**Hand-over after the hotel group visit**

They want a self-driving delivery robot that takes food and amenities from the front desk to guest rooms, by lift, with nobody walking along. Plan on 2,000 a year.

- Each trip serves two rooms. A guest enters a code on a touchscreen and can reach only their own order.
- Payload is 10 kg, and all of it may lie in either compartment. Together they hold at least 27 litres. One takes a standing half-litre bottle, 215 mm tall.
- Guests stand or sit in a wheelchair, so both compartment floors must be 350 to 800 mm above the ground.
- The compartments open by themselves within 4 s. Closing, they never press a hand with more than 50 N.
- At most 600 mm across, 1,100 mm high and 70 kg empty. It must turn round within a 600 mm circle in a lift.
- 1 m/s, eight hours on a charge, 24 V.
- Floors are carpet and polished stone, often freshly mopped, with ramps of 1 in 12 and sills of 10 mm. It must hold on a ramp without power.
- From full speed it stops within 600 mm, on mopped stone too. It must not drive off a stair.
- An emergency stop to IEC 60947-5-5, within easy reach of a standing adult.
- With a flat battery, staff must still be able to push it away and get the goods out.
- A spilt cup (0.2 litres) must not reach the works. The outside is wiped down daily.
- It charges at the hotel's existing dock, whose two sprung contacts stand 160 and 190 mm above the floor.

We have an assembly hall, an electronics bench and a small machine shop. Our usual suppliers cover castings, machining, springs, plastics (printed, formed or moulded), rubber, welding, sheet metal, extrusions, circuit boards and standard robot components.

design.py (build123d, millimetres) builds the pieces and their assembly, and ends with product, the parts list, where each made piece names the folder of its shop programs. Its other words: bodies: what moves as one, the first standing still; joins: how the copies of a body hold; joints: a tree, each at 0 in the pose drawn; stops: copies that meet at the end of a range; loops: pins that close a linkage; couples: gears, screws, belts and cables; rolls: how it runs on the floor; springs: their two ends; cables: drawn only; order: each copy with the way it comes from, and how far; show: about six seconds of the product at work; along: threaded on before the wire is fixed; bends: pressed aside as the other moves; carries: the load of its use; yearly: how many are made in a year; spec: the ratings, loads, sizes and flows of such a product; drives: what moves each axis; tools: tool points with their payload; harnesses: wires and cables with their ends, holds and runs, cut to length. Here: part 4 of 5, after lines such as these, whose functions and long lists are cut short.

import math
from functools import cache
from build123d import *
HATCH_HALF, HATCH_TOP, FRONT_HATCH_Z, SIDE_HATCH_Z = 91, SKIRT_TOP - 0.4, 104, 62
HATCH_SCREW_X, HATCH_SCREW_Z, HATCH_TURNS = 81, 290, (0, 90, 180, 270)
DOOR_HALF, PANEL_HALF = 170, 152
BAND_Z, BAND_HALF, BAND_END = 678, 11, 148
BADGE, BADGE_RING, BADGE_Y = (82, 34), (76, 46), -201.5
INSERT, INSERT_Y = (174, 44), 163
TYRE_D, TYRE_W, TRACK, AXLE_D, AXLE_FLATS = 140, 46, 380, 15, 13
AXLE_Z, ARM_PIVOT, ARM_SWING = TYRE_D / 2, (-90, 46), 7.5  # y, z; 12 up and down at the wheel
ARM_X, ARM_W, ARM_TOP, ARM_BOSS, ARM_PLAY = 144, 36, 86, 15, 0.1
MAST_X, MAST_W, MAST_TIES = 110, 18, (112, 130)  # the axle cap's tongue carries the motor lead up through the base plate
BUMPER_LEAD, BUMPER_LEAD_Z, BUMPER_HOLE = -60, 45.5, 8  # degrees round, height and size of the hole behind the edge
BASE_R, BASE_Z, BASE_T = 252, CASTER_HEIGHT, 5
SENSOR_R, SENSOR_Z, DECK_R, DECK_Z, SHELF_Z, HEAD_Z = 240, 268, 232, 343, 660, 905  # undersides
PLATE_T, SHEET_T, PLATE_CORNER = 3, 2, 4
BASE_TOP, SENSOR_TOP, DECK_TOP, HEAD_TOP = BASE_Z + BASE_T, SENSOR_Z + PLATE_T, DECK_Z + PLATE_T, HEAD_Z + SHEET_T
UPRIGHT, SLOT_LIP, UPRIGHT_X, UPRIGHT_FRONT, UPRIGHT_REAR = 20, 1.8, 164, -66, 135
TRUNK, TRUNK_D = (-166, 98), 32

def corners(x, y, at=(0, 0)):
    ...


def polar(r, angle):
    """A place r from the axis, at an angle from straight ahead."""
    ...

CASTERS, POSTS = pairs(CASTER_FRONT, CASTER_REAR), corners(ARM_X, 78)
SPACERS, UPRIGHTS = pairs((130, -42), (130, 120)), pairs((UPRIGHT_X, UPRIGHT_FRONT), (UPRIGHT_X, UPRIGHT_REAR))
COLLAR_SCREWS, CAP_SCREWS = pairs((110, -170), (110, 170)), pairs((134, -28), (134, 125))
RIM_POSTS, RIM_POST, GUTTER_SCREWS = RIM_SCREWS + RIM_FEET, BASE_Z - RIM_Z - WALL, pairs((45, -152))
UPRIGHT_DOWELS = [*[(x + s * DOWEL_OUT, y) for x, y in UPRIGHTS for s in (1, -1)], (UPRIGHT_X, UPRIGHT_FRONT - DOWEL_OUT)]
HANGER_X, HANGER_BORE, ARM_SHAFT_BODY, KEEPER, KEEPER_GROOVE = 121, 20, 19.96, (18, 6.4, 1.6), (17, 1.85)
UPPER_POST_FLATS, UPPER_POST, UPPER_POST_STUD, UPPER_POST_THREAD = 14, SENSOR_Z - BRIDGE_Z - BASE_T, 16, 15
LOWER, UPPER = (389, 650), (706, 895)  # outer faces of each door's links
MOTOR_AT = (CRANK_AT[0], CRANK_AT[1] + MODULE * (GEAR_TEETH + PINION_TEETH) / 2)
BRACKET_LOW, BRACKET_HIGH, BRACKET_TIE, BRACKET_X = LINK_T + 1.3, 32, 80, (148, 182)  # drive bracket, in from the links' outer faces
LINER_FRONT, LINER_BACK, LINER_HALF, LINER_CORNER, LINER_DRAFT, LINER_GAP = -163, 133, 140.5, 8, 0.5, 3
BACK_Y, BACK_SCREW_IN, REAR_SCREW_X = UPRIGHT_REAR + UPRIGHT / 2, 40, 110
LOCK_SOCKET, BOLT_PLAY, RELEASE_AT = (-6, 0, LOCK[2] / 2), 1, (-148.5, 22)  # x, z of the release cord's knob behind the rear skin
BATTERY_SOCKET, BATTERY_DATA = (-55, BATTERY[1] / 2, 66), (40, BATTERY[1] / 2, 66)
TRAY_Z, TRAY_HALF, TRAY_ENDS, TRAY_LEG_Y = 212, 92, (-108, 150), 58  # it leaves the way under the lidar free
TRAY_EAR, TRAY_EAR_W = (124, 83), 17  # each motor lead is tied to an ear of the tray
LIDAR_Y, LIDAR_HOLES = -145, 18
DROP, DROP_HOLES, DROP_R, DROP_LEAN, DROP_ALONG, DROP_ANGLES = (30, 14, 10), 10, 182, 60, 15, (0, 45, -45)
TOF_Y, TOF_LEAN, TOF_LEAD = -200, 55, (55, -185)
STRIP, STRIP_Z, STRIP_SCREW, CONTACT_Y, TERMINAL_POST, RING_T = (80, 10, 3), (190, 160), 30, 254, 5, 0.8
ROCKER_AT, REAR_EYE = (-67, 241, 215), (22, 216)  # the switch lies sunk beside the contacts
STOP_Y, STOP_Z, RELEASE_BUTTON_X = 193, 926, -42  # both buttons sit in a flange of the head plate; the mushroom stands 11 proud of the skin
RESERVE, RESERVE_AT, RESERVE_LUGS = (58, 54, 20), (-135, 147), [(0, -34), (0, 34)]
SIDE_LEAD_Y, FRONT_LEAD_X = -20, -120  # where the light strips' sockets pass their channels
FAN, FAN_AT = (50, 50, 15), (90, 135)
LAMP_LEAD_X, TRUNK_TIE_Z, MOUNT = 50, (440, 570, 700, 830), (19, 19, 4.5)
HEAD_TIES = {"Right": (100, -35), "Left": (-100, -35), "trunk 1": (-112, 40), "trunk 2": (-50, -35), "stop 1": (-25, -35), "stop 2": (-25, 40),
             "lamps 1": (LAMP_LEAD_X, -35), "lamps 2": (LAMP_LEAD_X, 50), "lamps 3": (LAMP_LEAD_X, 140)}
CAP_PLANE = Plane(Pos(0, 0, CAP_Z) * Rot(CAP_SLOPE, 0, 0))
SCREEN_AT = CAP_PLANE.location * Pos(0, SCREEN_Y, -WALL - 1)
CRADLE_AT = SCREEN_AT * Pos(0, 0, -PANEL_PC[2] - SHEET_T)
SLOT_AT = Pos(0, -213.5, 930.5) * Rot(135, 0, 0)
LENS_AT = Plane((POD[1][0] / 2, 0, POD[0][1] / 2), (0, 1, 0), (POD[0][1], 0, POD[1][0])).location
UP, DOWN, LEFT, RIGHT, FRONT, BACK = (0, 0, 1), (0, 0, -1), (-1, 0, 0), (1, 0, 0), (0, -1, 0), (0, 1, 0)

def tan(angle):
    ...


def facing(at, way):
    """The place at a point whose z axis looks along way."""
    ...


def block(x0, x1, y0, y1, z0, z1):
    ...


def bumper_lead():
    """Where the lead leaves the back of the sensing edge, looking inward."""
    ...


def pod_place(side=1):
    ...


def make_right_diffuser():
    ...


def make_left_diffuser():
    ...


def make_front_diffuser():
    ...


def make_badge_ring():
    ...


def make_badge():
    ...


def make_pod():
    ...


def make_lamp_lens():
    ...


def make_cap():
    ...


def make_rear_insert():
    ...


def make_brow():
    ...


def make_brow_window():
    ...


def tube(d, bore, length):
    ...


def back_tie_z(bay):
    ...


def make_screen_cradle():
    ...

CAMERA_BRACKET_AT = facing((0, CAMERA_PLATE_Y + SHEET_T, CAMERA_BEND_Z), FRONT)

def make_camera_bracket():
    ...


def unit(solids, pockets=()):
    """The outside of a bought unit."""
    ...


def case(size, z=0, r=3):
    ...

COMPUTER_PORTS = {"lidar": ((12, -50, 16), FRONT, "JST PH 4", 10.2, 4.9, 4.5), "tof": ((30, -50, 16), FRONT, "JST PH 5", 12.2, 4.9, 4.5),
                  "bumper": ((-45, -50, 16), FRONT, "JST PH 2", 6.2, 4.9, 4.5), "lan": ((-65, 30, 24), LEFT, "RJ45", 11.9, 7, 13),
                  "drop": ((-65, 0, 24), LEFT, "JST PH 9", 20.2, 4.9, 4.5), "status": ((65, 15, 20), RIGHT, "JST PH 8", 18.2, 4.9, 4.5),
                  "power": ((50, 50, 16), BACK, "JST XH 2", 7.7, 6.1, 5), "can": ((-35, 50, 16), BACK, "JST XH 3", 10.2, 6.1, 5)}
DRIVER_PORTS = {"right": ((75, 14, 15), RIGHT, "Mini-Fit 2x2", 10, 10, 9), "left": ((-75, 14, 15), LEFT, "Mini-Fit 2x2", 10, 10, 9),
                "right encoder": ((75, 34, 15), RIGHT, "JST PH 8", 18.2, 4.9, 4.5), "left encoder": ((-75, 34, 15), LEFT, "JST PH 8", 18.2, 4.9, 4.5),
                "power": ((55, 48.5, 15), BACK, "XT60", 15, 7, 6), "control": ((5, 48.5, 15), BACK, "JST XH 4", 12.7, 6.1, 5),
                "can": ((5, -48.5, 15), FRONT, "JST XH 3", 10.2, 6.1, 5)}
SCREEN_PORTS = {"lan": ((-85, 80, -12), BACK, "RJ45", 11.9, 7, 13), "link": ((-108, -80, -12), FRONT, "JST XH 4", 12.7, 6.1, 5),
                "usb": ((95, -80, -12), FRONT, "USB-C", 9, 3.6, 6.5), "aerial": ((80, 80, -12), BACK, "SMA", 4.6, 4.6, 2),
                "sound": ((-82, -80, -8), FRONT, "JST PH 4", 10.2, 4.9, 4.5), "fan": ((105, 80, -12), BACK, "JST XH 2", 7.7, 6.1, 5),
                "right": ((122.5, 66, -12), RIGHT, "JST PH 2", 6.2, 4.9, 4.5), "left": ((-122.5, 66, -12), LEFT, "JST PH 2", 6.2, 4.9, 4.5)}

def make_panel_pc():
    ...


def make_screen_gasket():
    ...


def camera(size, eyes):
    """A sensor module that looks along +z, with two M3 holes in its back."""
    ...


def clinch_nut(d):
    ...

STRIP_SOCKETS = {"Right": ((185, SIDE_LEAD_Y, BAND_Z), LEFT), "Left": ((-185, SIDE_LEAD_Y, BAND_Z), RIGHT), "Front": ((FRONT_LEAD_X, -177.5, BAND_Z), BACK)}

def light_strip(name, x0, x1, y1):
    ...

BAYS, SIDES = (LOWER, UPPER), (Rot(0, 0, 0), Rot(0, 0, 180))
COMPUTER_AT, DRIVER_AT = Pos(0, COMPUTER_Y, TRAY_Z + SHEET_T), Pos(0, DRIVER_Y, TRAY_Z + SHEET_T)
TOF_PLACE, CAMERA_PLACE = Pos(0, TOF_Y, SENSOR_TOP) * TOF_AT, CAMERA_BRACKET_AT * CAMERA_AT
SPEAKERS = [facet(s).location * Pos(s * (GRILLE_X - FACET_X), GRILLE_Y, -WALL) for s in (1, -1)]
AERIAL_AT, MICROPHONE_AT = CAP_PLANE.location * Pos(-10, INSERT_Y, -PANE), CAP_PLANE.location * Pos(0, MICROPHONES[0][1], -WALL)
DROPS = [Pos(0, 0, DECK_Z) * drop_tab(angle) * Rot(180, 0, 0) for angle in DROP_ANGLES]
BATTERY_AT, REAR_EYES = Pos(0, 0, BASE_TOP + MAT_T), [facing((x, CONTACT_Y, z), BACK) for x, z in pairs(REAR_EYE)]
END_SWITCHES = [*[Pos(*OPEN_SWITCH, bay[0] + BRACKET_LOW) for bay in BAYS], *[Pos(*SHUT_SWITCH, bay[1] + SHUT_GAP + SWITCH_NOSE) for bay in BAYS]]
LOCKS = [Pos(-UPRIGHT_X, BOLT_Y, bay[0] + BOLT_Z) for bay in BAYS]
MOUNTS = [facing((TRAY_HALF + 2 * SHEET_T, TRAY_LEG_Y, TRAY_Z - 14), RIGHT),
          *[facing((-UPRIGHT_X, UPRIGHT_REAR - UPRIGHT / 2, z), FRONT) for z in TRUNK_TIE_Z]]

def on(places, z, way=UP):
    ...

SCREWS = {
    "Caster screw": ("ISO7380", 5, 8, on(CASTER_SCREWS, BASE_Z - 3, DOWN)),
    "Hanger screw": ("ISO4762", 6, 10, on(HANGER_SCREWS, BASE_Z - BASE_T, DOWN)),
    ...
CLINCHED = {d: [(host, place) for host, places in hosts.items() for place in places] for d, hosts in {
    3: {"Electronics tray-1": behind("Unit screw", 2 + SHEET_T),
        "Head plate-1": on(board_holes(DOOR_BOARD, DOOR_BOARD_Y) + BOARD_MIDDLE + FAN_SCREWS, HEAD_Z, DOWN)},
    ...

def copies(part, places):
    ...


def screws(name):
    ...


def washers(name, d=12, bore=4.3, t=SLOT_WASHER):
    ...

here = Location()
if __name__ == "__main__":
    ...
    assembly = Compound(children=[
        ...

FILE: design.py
        here * light_strip("Right", DOOR_HALF + 3, 300, BAND_END - 6),  # Right light strip-1
        here * light_strip("Left", -300, -DOOR_HALF - 3, BAND_END - 6),  # Left light strip-1
        here * light_strip("Front", 8 - DOOR_HALF, DOOR_HALF - 8, 0),  # Front light strip-1
        here * make_right_diffuser(),  # Right diffuser-1
        here * make_left_diffuser(),  # Left diffuser-1
        here * make_front_diffuser(),  # Front diffuser-1
        facing((0, BADGE_Y, BAND_Z), FRONT) * make_badge_ring(),  # Badge ring-1
        facing((0, BADGE_Y - 2, BAND_Z), FRONT) * make_badge(),  # Badge-1
        *copies(make_pod(), map(pod_place, (1, -1))),  # Pod
        *copies(make_lamp_lens(), [pod_place(s) * LENS_AT for s in (1, -1)]),  # Lamp lens
        here * make_cap(),  # Cap-1
        *copies(tube(6, 5, -8), on(CAP_SCREWS, HEAD_TOP, DOWN)),  # Cap insert
        here * make_brow(),  # Brow-1
        SLOT_AT * make_brow_window(),  # Brow window-1
        CAMERA_BRACKET_AT * make_camera_bracket(),  # Camera bracket-1
        CAMERA_PLACE * Pos(0, 0, SHEET_T) * camera((86, 15, 11), (-32, -10, 10, 32)),  # Depth camera-1
        CAP_PLANE.location * Pos(0, INSERT_Y) * make_rear_insert(),  # Rear insert-1
        AERIAL_AT * unit([case((100, 20, 4), -4)]),  # Aerial-1
        MICROPHONE_AT * unit([case((124, 14, 4), -4), block(-7, 7, 0, 42, -4, 0)]),  # Microphone bar-1
        *copies(unit([case((46, 100, 20), -20, 5)], [case((38, 90, 3), -3, 18)]), SPEAKERS),  # Speaker
        SCREEN_AT * make_screen_gasket(),  # Screen gasket-1
        SCREEN_AT * make_panel_pc(),  # Touchscreen-1
        CRADLE_AT * make_screen_cradle(),  # Screen cradle-1
        *screws("Caster screw"),  # Caster screw
        *screws("Hanger screw"),  # Hanger screw
        *screws("Arm screw"),  # Arm screw
        *screws("Skid screw"),  # Skid screw
        *screws("Post screw"),  # Post screw
        *screws("Clamp screw"),  # Clamp screw
        *screws("Leaf screw"),  # Leaf screw
        *screws("Rebound screw"),  # Rebound screw
        *screws("Spacer screw"),  # Spacer screw
        *screws("Drop sensor screw"),  # Drop sensor screw
        *screws("Foot screw"),  # Foot screw
        *screws("Unit screw"),  # Unit screw
        *screws("Board screw"),  # Board screw
        *screws("Lidar screw"),  # Lidar screw
        *screws("Sensor bracket screw"),  # Sensor bracket screw
        *screws("Camera screw"),  # Camera screw
        *screws("Battery stop screw"),  # Battery stop screw
        *screws("Gutter screw"),  # Gutter screw
        *screws("Terminal screw"),  # Terminal screw
        *screws("Skirt screw"),  # Skirt screw
        *screws("Shoulder screw"),  # Shoulder screw
        *screws("Hatch screw"),  # Hatch screw
        *screws("Lidar plate screw"),  # Lidar plate screw
        *screws("Lock bracket screw"),  # Lock bracket screw
        *screws("Lock screw"),  # Lock screw
        *screws("Stop pin"),  # Stop pin
        *screws("Stop post screw"),  # Stop post screw
        *screws("Fan screw"),  # Fan screw
        *screws("Strip screw"),  # Strip screw
        *screws("Collar screw"),  # Collar screw
        *screws("Upright screw"),  # Upright screw
        *screws("Shelf screw"),  # Shelf screw
        *screws("Drive screw"),  # Drive screw
        *screws("Back plate screw"),  # Back plate screw
        *screws("Motor screw"),  # Motor screw
        *screws("Gear set screw"),  # Gear set screw
        *screws("Pinion set screw"),  # Pinion set screw
        *screws("Crank screw"),  # Crank screw
        *screws("Skin screw"),  # Skin screw
        *screws("Pod screw"),  # Pod screw
        *screws("Lamp screw"),  # Lamp screw
        *screws("Trim screw"),  # Trim screw
        *screws("Door screw"),  # Door screw
        *screws("Liner screw"),  # Liner screw
        *screws("Rear skin screw"),  # Rear skin screw
        *screws("Screen screw"),  # Screen screw
        *screws("Cradle screw"),  # Cradle screw
        *screws("Brow screw"),  # Brow screw
        *screws("Cap screw"),  # Cap screw
        *screws("Keeper screw"),  # Keeper screw
        *screws("Rim screw"),  # Rim screw
        *screws("Liner pin screw"),  # Liner pin screw
        *washers("Keeper screw", *KEEPER),  # Keeper washer
        *washers("Arm screw", 24, 8.4, 2),  # Arm washer
        *washers("Shelf screw"),  # Shelf washer
        *washers("Drive screw"),  # Drive washer
        *washers("Lock bracket screw"),  # Lock bracket washer
        *washers("Skin screw"),  # Skin washer
        *washers("Stop pin", 10, 5.3, 1),  # Stop pin washer
        *copies(clinch_nut(3), [place for _, place in CLINCHED[3]]),  # Clinch nut M3
        *copies(clinch_nut(4), [place for _, place in CLINCHED[4]]),  # Clinch nut M4
    ])


# ---- Wiring ----
# VBAT    24 V battery, 20 A fuse, by the battery lead to the power board; the dock feeds it with 6 A through an ideal diode and a 7.5 A fuse.
#         The pack reports charge, current and temperature over RS485, and its protection board ends the charge; a divider reports the dock's voltage.
# VDRIVE  24 V 13.3 A behind the stop relay, precharged, to the servo driver; each motor lead has three phases, a screened cable for Halls and encoder, and a brake pair.
# BRAKE   24 V 0.8 A to both brake coils, from the power board: through a diode from the driver's brake output, or through the release button from RESCUE.
# RESCUE  24 V 0.8 A, by the trunk to the release button and back. Diodes join the battery (fuse 2 A, ahead of main fuse, switch and relay) and a reserve pack,
#         which the dock keeps full and which holds the brakes open for 20 minutes when the battery is flat or taken out.
# VDOOR   24 V 0.4 A (fuse 2 A) behind the same relay, by the trunk to the door board's two bridges; the right harness reaches gear motors, encoders and end switches.
# +24V    3.3 A (fuse 5 A) behind the main switch: converters, relay and, behind a 2 A fuse, the driver's logic, light strips, lamps, locks and stop loops (1.4 A).
# +12V    two converters of 3 A. Base, 1.7 A: navigation computer (lidar, depth and drop sensors, bumpers, CAN), dock receiver and rear sonar.
#         Head, 1.8 A, by the trunk: touchscreen (camera, sound, aerial, fan).
# +5V     0.07 A on the door board: controller, encoders and end switches.
# Stop    One contact of the button opens the driver's ENABLE input: it slows the wheels at 1.5 m/s2, takes off their torque and lets the brakes close.
#         The other halts the doors and drops the relay 1.3 s later, which cuts wheels, brake output and doors. The computer reads VDRIVE behind the
#         contact, and doesn't start again on one that has stuck. To push a stopped or dead robot, staff hold the release button; let go, it brakes again.
def end(copy, by, place, at, out, **more):
    plane = Plane(place * facing(at, out))
    return {"on": copy, "by": by, "at": list(plane.origin), "out": list(plane.z_dir), "row": list(plane.x_dir), **more}


def port(copy, name, **more):
    place, ports = {"Navigation computer-1": (COMPUTER_AT, COMPUTER_PORTS), "Servo driver-1": (DRIVER_AT, DRIVER_PORTS), "Touchscreen-1": (SCREEN_AT, SCREEN_PORTS)}[copy]
    at, out, plug = ports[name][:3]
    return end(copy, plug, place, at, out, keyed="by its lead's length and label", **more)


def tie(copy, at, along, **more):
    return {"tie": copy, "at": list(at), "along": list(along), **more}


def head_tie(name, **more):
    return tie("Head plate-1", (*HEAD_TIES[name], HEAD_TOP + 3), BACK, **more)


def mount_tie(n, bundle, along, **more):
    return tie(f"Tie mount-{n}", (MOUNTS[n - 1] * Pos(0, 0, MOUNT[2] + bundle / 2)).position, along, **more)


def upright_tie(n, z, bundle):
    return tie(f"Upright-{n}", (UPRIGHTS[n - 1][0], UPRIGHT_FRONT + (UPRIGHT + bundle) / 2, z), UP)


def covered(cover, *way):
    return {"via": list(way), "cover": cover} if cover else list(way)


def wires(a, b, nets, size, amps=0.05, first=1):
    """Wires from the pins of a, counted from first, to those of b."""
    colours = ("yellow", "green", "blue", "white", "orange", "violet", "grey", "brown")
    return [[net, f"{a}.{first + k}", f"{b}.{k + 1}", f"{size} {'black' if net == 'GND' else 'red' if net[0] in '+V' else colours[k % 8]}", amps] for k, net in enumerate(nets)]


def lead(name, after, a, b, way, cores, holds=None, cover=None):
    """A harness of one run from a to b."""
    return {"name": name, "after": after, "ends": {"a": a, "b": b}, "holds": holds or {}, "runs": [covered(cover, "a", *way, "b")],
            "cables" if isinstance(cores[0], dict) else "wires": cores}


def motor_lead(n, side, s):
    """Tied twice to the axle cap's tongue and once to the tray's ear; the loop between them takes the wheel's travel."""
    driver, bundle, signals = "Servo driver-1", 8.8, ["+5V", "GND", "A", "B", "HALL_U", "HALL_V", "HALL_W"]
    x, z = MAST_X + bundle / 2, TRAY_Z + SHEET_T + DRIVER_PORTS[side][0][2]
    return {"name": f"{side.title()} motor lead", "after": "Upper post-4",
            "ends": {"hub": end(f"Hub stator-{n}", "lead", Location(), (s * 119, 0, AXLE_Z + AXLE_FLATS / 2), UP, pitch=0.6),
                     "phases": port(driver, side), "encoder": port(driver, f"{side} encoder"),
                     "brake": {"board": "Power board-1", "ref": f"J{12 + n}", "keyed": "by the housing's colour"}},
            "holds": {**{f"arm{k}": tie(f"Axle cap-{n}", (s * x, 0, level), UP) for k, level in enumerate(MAST_TIES, 1)},
                      "ear": tie("Electronics tray-1", (s * TRAY_EAR[0], TRAY_EAR[1], TRAY_Z + SHEET_T + bundle / 2), BACK)},
            "runs": [covered("braid", "hub", 36, "arm1", 18, "arm2", 200, [s * 115, -10, 162], [s * 117, -20, 198], [s * 120, 2, 228], [s * 123, 42, 226], "ear"),
                     ["ear", 65, [s * 116, 108, z - 3], "phases"], ["ear", 79, [s * 116, 120, z - 3], "encoder"],
                     covered("twisted", "ear", 155, [s * 118, 115, 210], [s * 88, 155, 160], "brake")],
            "wires": [*wires("hub", "phases", ["PHASE_U", "PHASE_V", "PHASE_W"], "AWG18 silicone", 6.3), *wires("hub", "brake", ["BRAKE", "GND"], "AWG24 silicone", 0.4, 4)],
            # The screen's drain wire takes the plug's eighth pin.
            "cables": [{"kind": "7x0.14 screened robot cable", "d": 5.2, "from": "hub", "to": "encoder",
                        "cores": [[net, str(k + 5), str(k), colour, 0.05] for k, (net, colour) in enumerate(zip(signals, ("red", "black", "white", "grey", "yellow", "green", "blue")), 1)]}]}


def bumper_way(n):
    """From the sensing edge to its tie on a rim post, and up through the base plate's notch: end, tie and a point in the notch."""
    side = SIDES[n - 1]
    at = (side * Pos(RIM_POSTS[3]) * Pos(0, 6.4, 72)).position
    return (end(f"Bumper strip-{n}", "lead", side * bumper_lead(), (0, 0, 0), UP, pitch=1.2), tie(f"Rim post-{6 * n - 2}", at, UP),
            list((side * Pos(*polar(BASE_R - 3, BUMPER_LEAD), BASE_TOP)).position))


def base_harnesses():
    computer, driver, here = "Navigation computer-1", "Servo driver-1", Location()
    power = {f"J{n}": {"board": "Power board-1", "ref": f"J{n}"} for n in range(1, 16)}
    bus = ["GND", "BMS_A", "BMS_B"]
    (front, front_tie, front_notch), (rear, rear_tie, rear_notch) = bumper_way(1), bumper_way(2)
    return [
        lead("Battery lead", "Battery stop screw-1", power["J1"], end("Battery-1", "XT60", BATTERY_AT, BATTERY_SOCKET, BACK),
             [80, [-57, 180, 175]], wires("a", "b", ["GND", "VBAT"], "AWG12 silicone", 17)),
        lead("Battery data lead", "Battery stop screw-1", power["J7"], end("Battery-1", "JST PH 3", BATTERY_AT, BATTERY_DATA, BACK),
             [115, [42, 185, 172]], wires("a", "b", bus, "AWG26"), cover="twisted"),
        lead("Driver lead", "Unit screw-1", power["J2"], port(driver, "power"), [115, [58, 190, 205]], wires("a", "b", ["GND", "VDRIVE"], "AWG12 silicone", 13.3)),
        lead("Driver control lead", "Unit screw-1", power["J11"], port(driver, "control"), [145, [2, 195, 210]],
             [*wires("a", "b", ["+24V", "GND", "ENABLE"], "AWG24", 0.1), ["BRAKE_OUT", "a.4", "b.4", "AWG24 white", 0.8]]),
        lead("Reserve lead", "Unit screw-1", power["J15"], end("Reserve pack-1", "lead", Pos(*RESERVE_AT, BASE_TOP), (RESERVE[0] / 2, 20, 18), RIGHT, pitch=1.6),
             [60, [-88, 174, 140]], [["RESERVE", "a.1", "b.1", "AWG24 red", 0.8], ["GND", "a.3", "b.2", "AWG24 black", 0.8]]),
        {"name": "Computer harness", "after": "Unit screw-1",
         "ends": {"a": power["J5"], "b": port(computer, "power"), "c": power["J10"], "d": port(computer, "status")},
         "holds": {"y": {"at": [84, 185, 175], "along": [0.5, -0.8, 0.3]}, "t": mount_tie(1, 5, BACK)},
         "runs": [["a", 100, [45, 212, 165], "y"], ["c", 80, [66, 204, 160], "y"], covered("braid", "y", 140, [102, 140, 194], "t"),
                  ["t", 105, [100, 28, 210], [75, 14, 226], "b"], ["t", 150, [106, 0, 208], [100, -40, 232], "d"]],
         "wires": [["+12V_BASE", "a.1", "b.1", "AWG22 red", 1.6], ["GND", "a.3", "b.2", "AWG22 black", 1.6],
                   *wires("c", "d", [*bus, "DOCK_SENSE", "DRIVE_SENSE", "BEACON", "RANGE", "REAR_BUMP"], "AWG26")]},
        lead("CAN lead", "Unit screw-1", port(computer, "can"), port(driver, "can"), [75], wires("a", "b", ["CAN_H", "CAN_L", "GND"], "AWG26"), cover="twisted"),
        *[motor_lead(*wheel) for wheel in WHEELS],
        lead("Front bumper lead", "Skirt screw-1", front, port(computer, "bumper"), [43, "post", 160, front_notch, [-190, -112, 140], "t", 165, [-125, -110, 215], [-65, -140, 230]],
             wires("a", "b", ["BUMP", "GND"], "AWG26"), {"post": front_tie, "t": tie("Upper post-2", (-ARM_X, POSTS[0][1] - UPPER_POST_FLATS / 2 - 1.5, 180), UP)}, "sleeve"),
        lead("Rear bumper lead", "Skirt screw-1", rear, power["J9"], [43, "post", 170, rear_notch, [185, 145, 125], "t", 100, [85, 208, 145]],
             wires("a", "b", ["REAR_BUMP", "GND"], "AWG26"), {"post": rear_tie, "t": {"by": "tape", "on": "Base plate-1", "at": [125, 185, BASE_TOP + 1.5], "along": list(LEFT)}}, "sleeve"),
        lead("Lidar lead", "Post screw-5", end("Lidar-1", "JST PH 4", here, (0, LIDAR_Y, SENSOR_Z), DOWN), port(computer, "lidar"),
             [70, [4, -142, 238]], wires("a", "b", ["+5V", "GND", "TX>RX", "RX>TX"], "AWG26", 0.4)),
        lead("Depth sensor lead", "Post screw-5", end("Depth sensor-1", "lead", TOF_PLACE, (25, 0, 6), RIGHT, pitch=1), port(computer, "tof"),
             [150, [48, -187, 288], [*TOF_LEAD, 268], [42, -160, 235]], wires("a", "b", ["+5V", "GND", "TX>RX", "RX>TX", "SYNC"], "AWG28", 0.2)),
        {"name": "Dock and switch", "after": "Skirt screw-1",
         "ends": {"dock": power["J3"], "switch": power["J4"],
                  **{name: {**end(f"Terminal screw-{n}", "ring M3", here, (0, CONTACT_Y - TERMINAL_POST, z), LEFT), "row": list(FRONT)} for name, n, z in zip(("plus", "minus"), (1, 2), STRIP_Z)},
                  "rocker": end("Main switch-1", "spade 4.8", Pos(ROCKER_AT), (0, -12, 0), FRONT, pitch=7)},
         "holds": {"y": {"at": [-62, 212, 160], "along": list(UP)}},
         "runs": [["dock", 33, "y"], ["switch", 24, "y"], ["y", 100, [-62, 226, 192], "plus"], ["y", 90, [-56, 220, 178], [-40, 232, 166], "minus"], ["y", 90, [-72, 192, 196], "rocker"]],
         "wires": [["DOCK", "dock.1", "plus.1", "AWG18 red", 6], ["GND", "dock.2", "minus.1", "AWG18 black", 6], *wires("switch", "rocker", ["SWITCH", "VMAIN"], "AWG18", 3.3)]},
        {"name": "Rear sensors", "after": "Skirt screw-1",
         "ends": {"a": power["J8"], **{name: end(copy, "JST PH 3", eye, (0, 0, -20), DOWN, keyed="by the housing's colour")
                                       for name, copy, eye in zip(("beacon", "sonar"), ("Dock receiver-1", "Rear sonar-1"), REAR_EYES)}},
         "holds": {"y": {"at": [45, 205, 195], "along": [-0.7, 0, 0.7]}},
         "runs": [["a", 85, "y"], ["y", 75, [28, 200, 212], "beacon"], ["y", 110, [10, 205, 200], [-20, 205, 210], "sonar"]],
         "wires": [*wires("a", "beacon", ["+12V_BASE", "GND", "BEACON"], "AWG24"), *wires("a", "sonar", ["+12V_BASE", "GND", "RANGE"], "AWG24", first=4)]}]


def side_harness(s, n, side, bundle):
    """What both sides share: down the front upright, with branches to the pod's lamp and the band's strip."""
    return {"name": f"{side} harness", "after": "Trim screw-3",
            "ends": {"lights": {"board": "Door board-1", "ref": f"J{5 + n}"}, "pod": {"board": f"Lamp board-{n}", "ref": "J1", "after": f"Skin screw-{6 * n}"},
                     "strip": end(f"{side} light strip-1", "JST PH 3", Location(), *STRIP_SOCKETS[side], after=f"Skin screw-{6 * n}")},
            "holds": {"head": head_tie(side), "top": upright_tie(n, 868, bundle), "waist": upright_tie(n, 715, bundle)},
            "runs": [["lights", 115 + 20 * s, "head"], covered("tape", "head", 175, [s * 112, 0, 916], [s * 150, 2, 918], [s * UPRIGHT_X, -35, 896], "top"),
                     ["top", 135, [s * 166, -25, 884], [s * 160, 22, 888], [s * 168, 10, 903], "pod"], ["waist", 85, [s * 162, -35, 680], "strip"]],
            "wires": [*wires("lights", "strip", ["+24V", "GND", "SIDE"], "AWG24", 0.13), *wires("lights", "pod", ["+24V", "POD>RETURN"], "AWG24", first=4)]}


def right_harness():
    harness, here = side_harness(1, 1, "Right", 6), Location()
    for n, level, bay, branch, motor_lead in ((1, "Lower", LOWER, "foot", 122), (2, "Upper", UPPER, "top", 75)):
        plug, web, door_net = f"door{n}", f"web{n}", level[0] + "_"
        z, switch_z, motor_z = bay[0] + BRACKET_TIE, bay[0] + BRACKET_LOW + 25.5, bay[1] - BRACKET_HIGH - PLATE_T - 95
        harness["ends"] |= {plug: {"board": "Door board-1", "ref": f"J{3 + n}", "keyed": "by the housing's colour"},
                            f"motor{n}": end(f"Gearmotor-{n}", "JST PH 6", here, (*MOTOR_AT, motor_z), DOWN),
                            **{f"{name}{n}": end(f"End switch-{k}", "lead", END_SWITCHES[k - 1], (0, 0, 25.5), UP, pitch=1) for name, k in (("open", n), ("shut", n + 2))}}
        harness["holds"] |= {web: tie(f"{level} drive bracket-1", (BRACKET_X[1] + 2, UPRIGHT_FRONT - 11.5, z), UP)}
        harness["runs"] += [covered("sleeve", branch, 84 + 5 * n, [180, -55, z + 35], web), [web, motor_lead, [176, -92, min(z - 32, motor_z - 18)], f"motor{n}"],
                            [web, 75, [184, -102, switch_z + 20], f"open{n}"]]
        harness["wires"] += [*wires(plug, f"motor{n}", [door_net + "M1", door_net + "M2", "+5V", "GND", door_net + "A", door_net + "B"], "AWG26", 0.18),
                             *wires(plug, f"shut{n}", ["+5V", "GND", door_net + "SHUT"], "AWG28", first=7), *wires(plug, f"open{n}", ["+5V", "GND", door_net + "OPEN"], "AWG28", first=10)]
    harness["holds"] |= {"low": upright_tie(1, 640, 4), "foot": upright_tie(1, 545, 4),
                         **{name: {"by": "tape", "on": plate, "at": [x, y, z + 1.2], "along": list(LEFT)} for name, plate, x, y, z in (
                             ("shelf1", "Shelf-1", 100, -50, SHELF_Z + PLATE_T), ("shelf2", "Shelf-1", -20, -50, SHELF_Z + PLATE_T), ("roof", "Head plate-1", 10, -60, HEAD_TOP))}}
    harness["runs"] += [["waist", 100, [155, -42, 688], [130, -45, 670], "shelf1", 122, "shelf2", 75, [-58, -55, 692], "shut1"], ["door2", 95, [40, -70, 935], "roof", 100, [-58, -57, 936], "shut2"]]
    harness["runs"] += [["door1", 95, "head"], ["door2", 110, "head"], covered("tape", "top", 155, "waist", 75, "low", 96, "foot")]
    return harness


def left_harness():
    harness = side_harness(-1, 2, "Left", 5)
    harness["ends"]["front"] = end("Front light strip-1", "JST PH 3", Location(), *STRIP_SOCKETS["Front"])
    harness["holds"]["shelf"] = {"by": "tape", "on": "Shelf-1", "at": [FRONT_LEAD_X, -110, SHELF_Z + PLATE_T + 1.5], "along": list(BACK)}
    harness["runs"] += [covered("tape", "top", 155, "waist"), ["waist", 130, [-155, -42, 688], [-128, -55, 672], "shelf", 66, "front"]]
    harness["wires"] += wires("lights", "front", ["+24V", "GND", "FRONT"], "AWG24", 0.13, 6)
    harness["holds"] |= {"low": upright_tie(2, 590, 2.5), "foot": upright_tie(2, 465, 2.5)}
    harness["runs"] += [["waist", 126, "low", 126, "foot", 105, [-183, -66, 440], [-172, -105, 432], "lock1"], ["top", 185, [-183, -66, 815], [-170, -105, 765], "lock2"]]
    for n, door_net in ((1, "L_"), (2, "U_")):
        harness["ends"][f"lock{n}"] = end(f"Lock-{n}", "JST PH 3", LOCKS[n - 1], LOCK_SOCKET, UP)
        harness["wires"] += wires("lights", f"lock{n}", ["+24V", door_net + "LOCK", door_net + "THROWN"], "AWG24", 0.33, 6 + 3 * n)
    return harness


def trunk():
    """Up from the base and along the left rear upright, with a branch across the deck to the drop sensors."""
    late, deck = {"after": "Trim screw-3"}, {"after": "Spacer screw-5"}
    return {"name": "Trunk", "after": "Post screw-5",
            "ends": {"a": {"board": "Power board-1", "ref": "J6"}, "b": {"board": "Door board-1", "ref": "J1", **late},
                     "computer": port("Navigation computer-1", "lan"), "screen": port("Touchscreen-1", "lan"), "drops": port("Navigation computer-1", "drop"),
                     "rescue": {"board": "Power board-1", "ref": "J12", "keyed": "by the housing's colour"},
                     "button": end("Release button-1", "spade 2.8", Location(), (RELEASE_BUTTON_X, STOP_Y - 24, STOP_Z), FRONT, pitch=7, **late),
                     **{f"drop{n}": end(f"Drop sensor-{n}", "JST PH 3", place, (DROP[0] / 2, 0, 6.5), RIGHT, **deck) for n, place in enumerate(DROPS, 1)}},
            "holds": {"y": {"at": [*TRUNK, 256], "along": list(UP)}, "h1": head_tie("trunk 1", **late), "h2": head_tie("trunk 2", **late),
                      "h3": {"by": "tape", "on": "Head plate-1", "at": [-95, 106, HEAD_TOP + 2], "along": list(RIGHT), **late},
                      **{f"t{k}": mount_tie(k + 2, 8, UP, **late) for k in range(len(TRUNK_TIE_Z))},
                      **{f"d{k}": {"by": "tape", "on": "Deck-1", "at": [x, y, DECK_TOP + 2], "along": list(way), **deck}
                         for k, (x, y, way) in enumerate(((-190, 10, FRONT), (-190, -90, FRONT), (-75, -172, RIGHT), (75, -172, RIGHT)))}},
            "runs": [covered("braid", "a", 275, [-22, 205, 178], [-70, 172, 198], [-135, 135, 205], [-162, 104, 228], "y"),
                     ["computer", 230, [-135, -20, 244], [-175, 20, 222], [-174, 70, 210], "y"],
                     covered("braid", "drops", 295, [-135, -50, 240], [-185, 10, 215], [-180, 75, 205], "y"),
                     covered("braid", "y", 190, [*TRUNK, 300], [*TRUNK, 350], "t0", 130, "t1", 130, "t2", 130, "t3"),
                     covered("braid", "t0", 205, [-170, 100, 462], [-185, 70, 420], [-190, 45, 356], "d0", 102, "d1"), ["d1", 60, "drop3"],
                     ["d1", 160, [-165, -104, 350], [-120, -118, 350], [-98, -155, 350], "d2", 70, [-45, -192, 352], "drop1"], ["d2", 152, "d3", 70, [100, -180, 353], "drop2"],
                     covered("braid", "t3", 180, [-160, 100, 895], [-140, 85, 922], [-115, 70, 914], "h1", 110, "h2"), ["h2", 105, [-50, -75, 935], [-48, -95, 950], "b"],
                     ["t3", 310, [-170, 95, 890], [-174, 100, 935], [-165, 150, 945], [-120, 178, 955], [-88, 155, 966], "screen"],
                     ["rescue", 220, [-92, 190, 160], [-150, 130, 190], [-165, 102, 226], "y"],
                     covered("sleeve", "t3", 150, [-158, 106, 895], [-135, 106, 920], "h3", 95, [-55, 114, 918], "button")],
            "wires": [[net, f"a.{k}", f"b.{k}", f"AWG22 {colour}", amps] for k, (net, colour, amps) in enumerate((
                ("+24V", "red", 1.3), ("+12V", "yellow", 1.8), ("VDOOR", "orange", 0.4), ("GND", "black", 1.2), ("GND", "black", 1.2),
                ("STOP", "violet", 0.05), ("ENABLE", "blue", 0.05), ("GND", "black", 1.2)), 1)]
            + [w for n in (1, 2, 3) for w in wires("drops", f"drop{n}", ["+5V", "GND", f"DROP{n}"], "AWG28", first=3 * n - 2)]
            + wires("rescue", "button", ["RESCUE", "BRAKE"], "AWG24", 0.8),
            "cables": [{"kind": "Cat6 slim patch cable", "d": 3.8, "from": "computer", "to": "screen"}]}


def head_harnesses():
    screen, here, late = "Touchscreen-1", Location(), {"after": "Back plate screw-8"}
    board = {ref: {"board": "Door board-1", "ref": ref} for ref in ("J2", "J3", "J8")}
    return [
        *[lead(f"{side} speaker lead", "Cradle screw-1", end(f"Speaker-{n + 1}", "lead", SPEAKERS[n], (0, 50, -10), BACK, pitch=1.2), port(screen, side.lower()),
               [60], wires("a", "b", ["SPEAKER_P", "SPEAKER_N"], "AWG26", 0.6)) for n, side in enumerate(("Right", "Left"))],
        lead("Microphone lead", "Cradle screw-1", end("Microphone bar-1", "lead", MICROPHONE_AT, (-62, 0, -2.5), LEFT, pitch=1), port(screen, "sound"),
             [55], wires("a", "b", ["+5V", "GND", "CLOCK", "DATA"], "AWG28")),
        lead("Camera lead", "Cradle screw-1", end("Depth camera-1", "lead", CAMERA_PLACE, (36, -4, SHEET_T), DOWN), port(screen, "usb"),
             [150, [45, -170, 956], [88, -125, 958]], [{"kind": "USB cable", "d": 3, "from": "a", "to": "b", "amps": 0.4}]),
        lead("Aerial lead", "Cradle screw-1", end("Aerial-1", "lead", AERIAL_AT, (50, 0, -3), RIGHT), port(screen, "aerial"), [75], [{"kind": "coax", "d": 1.4, "from": "a", "to": "b"}]),
        lead("Screen lead", "Trim screw-3", board["J2"], port(screen, "link"), [245, [-35, -165, 945], [-120, -165, 945], [-135, -120, 950]],
             wires("a", "b", ["+12V", "GND", "TXD>RXD", "RXD>TXD"], "AWG22", 1), cover="braid"),
        lead("Fan lead", "Trim screw-3", end("Fan-1", "lead", Pos(*FAN_AT, HEAD_TOP), (FAN[0] / 2, 12, 8), RIGHT, pitch=1.2), port(screen, "fan"),
             [135, [140, 160, 930], [115, 150, 958]], wires("a", "b", ["+12V", "GND"], "AWG26", 0.1)),
        lead("Stop lead", "Trim screw-3", board["J3"], end("Stop button-1", "spade 4.8", here, (0, STOP_Y - 36, STOP_Z), FRONT,
                                                           pins={str(k): [x, STOP_Y - 36, z] for k, (x, z) in enumerate(corners(4.5, 4.5, (0, STOP_Z)), 1)}),
             [100, [-20, -85, 940], "t1", 75, "t2", 115, [-15, 90, 918]], wires("a", "b", ["+24V", "STOP", "+24V", "ENABLE"], "AWG22"),
             {f"t{k}": head_tie(f"stop {k}") for k in (1, 2)}),
        {"name": "Cabin lamps", "after": "Trim screw-3",
         "ends": {"a": board["J8"], **{name: {"board": f"Lamp board-{n}", "ref": "J1", **late} for name, n in (("lower", 3), ("upper", 4))}},
         "holds": {**{f"h{k}": head_tie(f"lamps {k}") for k in (1, 2, 3)},
                   **{name: tie(f"{level} back plate-1", (LAMP_LEAD_X, BACK_Y + PLATE_T + 1.2, z), UP, **late)
                      for name, level, z in (("t1", "Upper", back_tie_z(UPPER)[1]), ("t2", "Upper", back_tie_z(UPPER)[0]), ("t3", "Lower", back_tie_z(LOWER)[1]))}},
         "runs": [["a", 155, [-25, -95, 950], [30, -75, 925], "h1", 85, "h2", 90, "h3", 85, [LAMP_LEAD_X, 172, 905], "t1", 141, "t2", 107, "t3", 105, [30, 175, 590], "lower"],
                  ["t1", 105, [30, 175, 835], "upper"]],
         "wires": [w for name, first in (("lower", 1), ("upper", 3)) for w in wires("a", name, ["+24V", "CABIN>RETURN"], "AWG24", first=first)]}]


def harnesses():
    return [*base_harnesses(), trunk(), right_harness(), left_harness(), *head_harnesses()]


# ---- Product ----
def named(piece, *numbers):
    return [f"{piece}-{n}" for n in numbers]


def run(piece, first=1, last=None):
    """The copies from first to last; all of them, for a screw."""
    return named(piece, *range(first, (last or len(SCREWS[piece][3])) + 1))


def put(names, way=None, travel=30):
    step = {"put": [names] if isinstance(names, str) else names}
    return step | {"from": list(way), "travel": travel} if way else step


def group(name, steps, way, travel):
    return [{"group": name, "steps": steps}, put("@" + name, way, travel)]


def axis_of(place, sign=1):
    return tuple(Plane(place).z_dir * sign)


def clinch_nuts():
    return [(f"Clinch nut M{d}-{n}", host, place) for d, nuts in CLINCHED.items() for n, (host, place) in enumerate(nuts, 1)]


def clinched(sheet):
    """A sheet, and its nuts pressed in after plating."""
    return [put(sheet), *[put(copy, axis_of(place), 8) for copy, host, place in clinch_nuts() if host == sheet]]


def hatch_steps(k, copy, bottom):
    """The tongue goes in behind the skirt, then the hatch tilts shut."""
    turn = Rot(0, 0, HATCH_TURNS[k])
    out = axis_of(turn * facing((0, 0, 0), FRONT))
    return [{"put": [copy], "turn": {"at": [*polar(255, HATCH_TURNS[k]), bottom], "axis": list(Plane(turn).x_dir), "angle": 5},
             "path": [[0, 0, 8], [60 * v for v in out]]}, put(run("Hatch screw", 2 * k + 1, 2 * k + 2), out)]


def shut_switch_steps(n):
    return [put(f"End switch-{n + 2}", UP), put(f"Switch nut-{n + 2}", DOWN), put(f"Switch nut-{n + 4}", UP)]


def stop_steps(n):
    return [*group(f"door stop {n}", [put(f"Stop post-{n}"), put(f"Door pad-{n}", UP)], DOWN, 30), put(f"Stop post screw-{n}", UP)]


def lock_steps(n):
    steps = [*clinched(f"Lock bracket-{n}"), put([f"Lock-{n}", f"Lock bolt-{n}"], FRONT, 50), put(run("Lock screw", 2 * n - 1, 2 * n), DOWN)]
    return [*group(f"lock {n}", steps, LEFT, 50), *[put(run(f"Lock bracket {piece}", 2 * n - 1, 2 * n), BACK, 40) for piece in ("washer", "screw")]]


def hub_fixed(n):
    return [f"Hub stator-{n}", f"Hub encoder-{n}", f"Hub brake-{n}", *run("Hub bearing inner ring", 2 * n - 1, 2 * n)]


def hub_turning(n):
    return [f"Hub rotor-{n}", f"Hub magnets-{n}", f"Hub brake disc-{n}", f"Tyre-{n}", *run("Hub bearing outer ring", 2 * n - 1, 2 * n)]


def axle_steps():
    """The hanger is screwed onto its dowels from below; then the shaft and both arms go in from the sides."""
    steps = [put(run("Hanger dowel", 1, 2), DOWN), put(run("Bump stop", 1, 2), DOWN), put("Arm hanger-1", DOWN), put(run("Hanger screw"), DOWN),
             put("Arm shaft-1", RIGHT, 340), put("Keeper washer-1", BACK, 10), put("Keeper screw-1", LEFT)]
    for n, out, back in ((1, RIGHT, LEFT), (2, LEFT, RIGHT)):
        steps += [*group(f"rebound stop {n}", [put(f"Rebound post-{n}"), put(f"Rebound stop-{n}", back)], out, 30), put(f"Rebound screw-{n}", back),
                  *group(f"arm {n}", [put(f"Swing arm-{n}"), put(f"Arm bush-{2 * n - 1}", out), put(f"Arm bush-{2 * n}", back)], out, 50),
                  put(f"Arm washer-{n}", out), put(f"Arm screw-{n}", out)]
    return steps


def wheel_steps(n):
    """The wheel comes up through the plate, and the upper posts draw the bridge down on its spring."""
    return [put(hub_fixed(n) + hub_turning(n), DOWN, 120), put(f"Axle cap-{n}", DOWN, 100), put(f"Leaf block-{n}", DOWN),
            put(run("Clamp screw", 4 * n - 3, 4 * n), DOWN, 40), put(f"Spring-{n}", UP, 70),
            *group(f"bridge {n}", [put(f"Spring bridge-{n}"), put(f"Spring seat-{n}", DOWN)], UP, 60), put(named("Upper post", n, n + 2), UP, 100)]


def battery_stop_steps(n, way):
    return [*group(f"battery stop {n}", [put(f"Battery stop-{n}"), put(f"Battery pad-{n}", (BACK, FRONT)[n - 1])], way, 50),
            put(run("Battery stop screw", 2 * n - 1, 2 * n), UP)]


def slip_steps(n):
    """The gear between the slip hub's linings; the nut is set to the torque on the bench."""
    stack = [f"Slip lining-{2 * n - 1}", f"Door gear-{n}", f"Slip lining-{2 * n}", f"Slip plate-{n}", f"Slip spring-{n}", f"Slip nut-{n}"]
    return group(f"slip hub {n}", [put(f"Slip hub-{n}"), *[put(copy, UP) for copy in stack]], UP, 40)


def linkage_steps(n, level):
    """A door's drive, links and carrier, built on the bench and lowered onto the long pivot."""
    low, high = 2 * n - 1, 2 * n
    links = [step for k, way, back in ((low, DOWN, UP), (high, UP, DOWN)) for step in (
        *group(f"crank {k}", [put(f"Crank-{k}"), put(f"Link bush-{2 * k - 1}", back)], way, 30),
        put(f"Crank washer-{k}", way), put(f"Crank screw-{k}", way),
        *(group(f"carrier {n}", [put(f"{level} carrier-1"), put(run("Link pin", 4 * n - 3, 4 * n - 2), UP), put(run("Link pin", 4 * n - 1, 4 * n), DOWN),
                                 put(f"{level} seal-1", BACK, 150)], UP, 300) if k == low else []),
        *group(f"guide {k}", [put(f"Guide link-{k}"), put(f"Link bush-{2 * k}", back), put(f"Pivot bush-{k}", way)], way, 30),
        put(run("Link clip", 2 * k - 1, 2 * k), LEFT, 15))]
    drive = [*clinched(f"{level} drive bracket-1"), put(named("Bracket dowel", low, high), BACK), put(f"Shaft bush-{low}", DOWN), put(f"Shaft bush-{high}", UP),
             put(f"End switch-{n}", DOWN, 40), put(f"Switch nut-{n}", UP),
             {"put": [f"Gearmotor-{n}", f"Gearmotor shaft-{n}"], "path": [[0, 0, -22], [60, 0, 0]]}, put(named("Motor screw", low, high), UP),
             put(f"Door pinion-{n}", UP), put(f"Pinion set screw-{n}", axis_of(SCREWS["Pinion set screw"][3][0])),
             put(f"{level} shaft-1", UP, 280), *slip_steps(n), put(f"Gear set screw-{n}", RIGHT)]
    return [{"group": f"{level} linkage", "steps": drive + links}, {"put": [f"@{level} linkage"], "path": [[0, 0, 12], [0, -200, 0]]},
            put(named("Drive washer", low, high), BACK), put(named("Drive screw", low, high), BACK, 40), put(f"Pivot clip-{low}", LEFT, 15),
            put(f"Stop pin washer-{n}", UP), put(f"Stop pin-{n}", UP), *lock_steps(n)]


def skin_steps(n, side, out, back):
    return [*group(f"{side} side", [
        put(f"{side} skin-1"), put(f"{side} light strip-1", out, 50), put(f"{side} diffuser-1", out, 50), put(f"Pod-{n}", out), put(f"Lamp lens-{n}", out),
        put(run("Pod screw", 2 * n - 1, 2 * n), back), put(f"Lamp board-{n}", back, 60), put(run("Lamp screw", 2 * n - 1, 2 * n), back)], out, 120),
        put(run("Skin washer", 6 * n - 5, 6 * n), back, 5), put(run("Skin screw", 6 * n - 5, 6 * n), back, 40)]


def liner_steps(n, level):
    return [*group(f"{level} compartment", [
        put(f"{level} liner-1"), put(f"Cargo tray-{n}", FRONT, 320),
        put(f"Cabin lens-{n}", FRONT, 320), put(f"Lamp board-{n + 2}", BACK),
        put(run("Lamp screw", 2 * n + 3, 2 * n + 4), BACK), *group(f"back plate {n}", clinched(f"{level} back plate-1"), BACK, 30),
        put(run("Liner screw", 4 * n - 3, 4 * n), BACK)], (0, 1, tan(LINER_DRAFT)), 400),
        put(run("Back plate screw", 4 * n - 3, 4 * n), BACK, 80), put(f"Release knob-{n}", BACK)]

def order():
    cap_up, cap_down = axis_of(SCREEN_AT), axis_of(SCREEN_AT, -1)
    return [
        put("Base plate-1"), put(run("Base post", 1, 4), UP), put(run("Post screw", 1, 4), DOWN), *axle_steps(),
        put(run("Skid", 1, 2), DOWN), put(run("Skid screw"), UP), put(run("Rim post", 1, 12), DOWN),
        put(run("Battery mat", 1, 2), UP), put(run("Battery strap", 1, 2), UP, 150), put(run("Foot screw", 1, 4), UP), *battery_stop_steps(2, UP),
        put(run("Standoff", 1, 4), UP), put("Power board-1", UP), put(run("Board screw", 1, 4), UP),
        *group("tray", clinched("Electronics tray-1"), UP, 150), put("Reserve pack-1", UP), put(run("Foot screw", 5), UP), put("Tie mount-1", RIGHT, 20),
        put(["Navigation computer-1", "Servo driver-1"], UP), put(run("Unit screw"), UP), *wheel_steps(1), *wheel_steps(2),
        put("Roll leaf-1", DOWN), put(run("Leaf screw"), DOWN), put("Battery-1", FRONT, 420), *battery_stop_steps(1, FRONT),
        *group("sensor plate", [
            *clinched("Sensor plate-1"), put("Grommet-1", UP), put(run("Slit spacer", 1, 4), UP), put(run("Spacer screw", 1, 4), DOWN),
            *group("depth sensor", [put("Sensor bracket-1"), put("Depth sensor-1", axis_of(TOF_PLACE)), put(run("Camera screw", 1, 2), axis_of(TOF_PLACE, -1))], UP, 40),
            put(run("Sensor bracket screw"), UP), *group("lidar", [put("Lidar plate-1"), put("Lidar-1", UP), put(run("Lidar screw"), DOWN)], DOWN, 80),
            put(run("Lidar plate screw"), DOWN)], UP, 40),
        put(run("Post screw", 5), UP), put("Shoulder-1", UP, 90), put(run("Shoulder screw"), UP, 80), put("Sensor window-1", UP),
        *group("body frame", [
            *clinched("Deck-1"), put("Grommet-2", UP), put(run("Upright dowel", 1, len(UPRIGHT_DOWELS)), UP),
            *[step for n, drop in enumerate(DROPS, 1) for step in (put(f"Drop sensor-{n}", axis_of(drop)), put(run("Drop sensor screw", 2 * n - 1, 2 * n), axis_of(drop, -1)))],
            put([*run("Upright", 1, 4), "Long pivot-1"], UP), put("Pivot washer-1", DOWN), put(run("Upright screw", 1, 5), DOWN),
            put("Collar-1", DOWN), put(run("Collar screw"), DOWN), *[put(run("Slot nut", n, n + 1), UP, 520) for n in range(1, 12, 2)],
            put(run("Tie mount", 2, 5), FRONT)], UP, 40),
        put(run("Spacer screw", 5), UP), put("Sill-1", FRONT, 60), put(run("Trim screw", 1, 2), BACK), put("Gutter-1", UP), put(run("Gutter screw"), UP),
        *linkage_steps(1, "Lower"),
        *group("shelf", [*clinched("Shelf-1"), *stop_steps(1), *shut_switch_steps(1), put("Short pivot-1", DOWN), put("Long pivot-2", UP)], UP, 280),
        *[put(named(piece, n, n + 2), way, 40) for piece in ("Shelf washer", "Shelf screw") for n, way in ((1, RIGHT), (2, LEFT))], put("Pivot clip-2", LEFT, 15),
        *linkage_steps(2, "Upper"),
        *group("head plate", [*clinched("Head plate-1"), put(run("Head pin", 1, 2), UP), *stop_steps(2), *shut_switch_steps(2),
                              put("Short pivot-2", DOWN), put("Pivot washer-2", UP), put("Pivot nut-1", UP), put(run("Standoff", 5, 10), UP),
                              *[step for name in ("Stop", "Release") for step in (put(f"{name} button-1", BACK, 60), put(f"{name} button nut-1", FRONT, 50))],
                              put("Door board-1", UP), put(run("Board screw", 5), UP), put("Fan-1", UP), put(run("Fan screw"), UP)], UP, 40),
        put(run("Upright screw", 6), UP), put("Pivot clip-4", LEFT, 15),
        *[put(named(piece, n, n + 2), way) for piece in ("Liner pin", "Liner pin screw") for n, way in ((1, LEFT), (2, RIGHT))],
        *group("light band", [put("Band rail-1"), put("Front light strip-1", FRONT), put("Front diffuser-1", FRONT), put("Badge ring-1", FRONT), put("Badge-1", FRONT)], FRONT, 60),
        put(run("Trim screw", 3), BACK),
        *skin_steps(1, "Right", RIGHT, LEFT), *skin_steps(2, "Left", LEFT, RIGHT),
        *group("cap", [
            put("Cap-1"), put(run("Cap insert", 1, 4), DOWN), put("Brow-1", FRONT), put("Brow window-1", FRONT), put("Rear insert-1", cap_up),
            {"group": "camera", "steps": [put("Camera bracket-1"), put("Depth camera-1", axis_of(CAMERA_PLACE)), put(run("Camera screw", 3), axis_of(CAMERA_PLACE, -1))]},
            {"put": ["@camera"], "path": [[0, 40, 0], [0, 0, -80]]}, put(run("Brow screw"), BACK),
            put(["Aerial-1", "Microphone bar-1", "Speaker-1", "Speaker-2"], DOWN, 90),
            *group("screen", [put("Touchscreen-1"), put("Screen gasket-1", cap_up), put("Screen cradle-1", cap_down), put(run("Screen screw"), cap_down)], DOWN, 100),
            put(run("Cradle screw"), DOWN)], UP, 100),
        put(run("Cap screw"), DOWN), put(["Lower door-1", "Upper door-1"], FRONT, 80), put(run("Door screw"), BACK),
        *liner_steps(1, "Lower"), *liner_steps(2, "Upper"),
        put("Rear skin-1", BACK, 80), put(run("Rear skin screw"), BACK, 80),
        *[step for n, way in ((1, FRONT), (2, BACK))
          for step in group(f"skirt {n}", [put(f"Skirt-{n}"), put(run("Skirt insert", 4 * n - 3, 4 * n), DOWN),
                                           *group(f"rim {n}", [put(f"Lower rim-{n}"), put(run("Rim sleeve", 6 * n - 5, 6 * n), DOWN)], DOWN, 30),
                                           put(f"Bumper strip-{n}", way, 280)], way, 300)],
        put(run("Skirt screw"), DOWN, 260), put(run("Rim screw"), DOWN), put(run("Side buffer", 1, 4), DOWN),
        *[put([f"Caster plate-{n}", f"Caster fork-{n}", f"Caster wheels-{n}"], DOWN) for n in (1, 2, 3, 4)], put(run("Caster screw"), DOWN),
        {"group": "charging hatch", "steps": [
            put("Charging hatch-1"),
            *[step for n in (1, 2) for step in group(f"contact {n}", [put(f"Charging strip-{n}"), put(f"Terminal screw-{n}", BACK), put(f"Terminal post-{n}", FRONT)], BACK, 30)],
            put(run("Strip screw"), BACK), put(run("Strip nut", 1, 4), FRONT), put("Main switch-1", BACK), put(["Dock receiver-1", "Rear sonar-1"], BACK),
            put(run("Sensor nut", 1, 2), FRONT), put(run("Terminal washer", 1, 2), FRONT), put(run("Terminal nut", 1, 2), FRONT)]},
        *hatch_steps(0, "Front hatch-1", FRONT_HATCH_Z), *hatch_steps(1, "Side hatch-1", SIDE_HATCH_Z),
        *hatch_steps(2, "@charging hatch", FRONT_HATCH_Z), *hatch_steps(3, "Side hatch-2", SIDE_HATCH_Z)]


def made(material, finish, *names):
    return {name: {"folder": name.lower().replace(" ", "_"), "material": material, "finish": finish} for name in names}


def bought(name, finish, material, grams, *threads):
    return {"bought": name, "finish": finish, "material": material, "grams": grams, **({"threads": sum(threads, [])} if threads else {})}


def thread(d, places, z0, z1, male=False, pitch=None):
    return [{"male": male, "d": d, "pitch": pitch or {3: 0.5, 4: 0.7, 5: 0.8, 6: 1, 8: 1.25}[d], "from": [x, y, z0], "to": [x, y, z1]} for x, y in places]
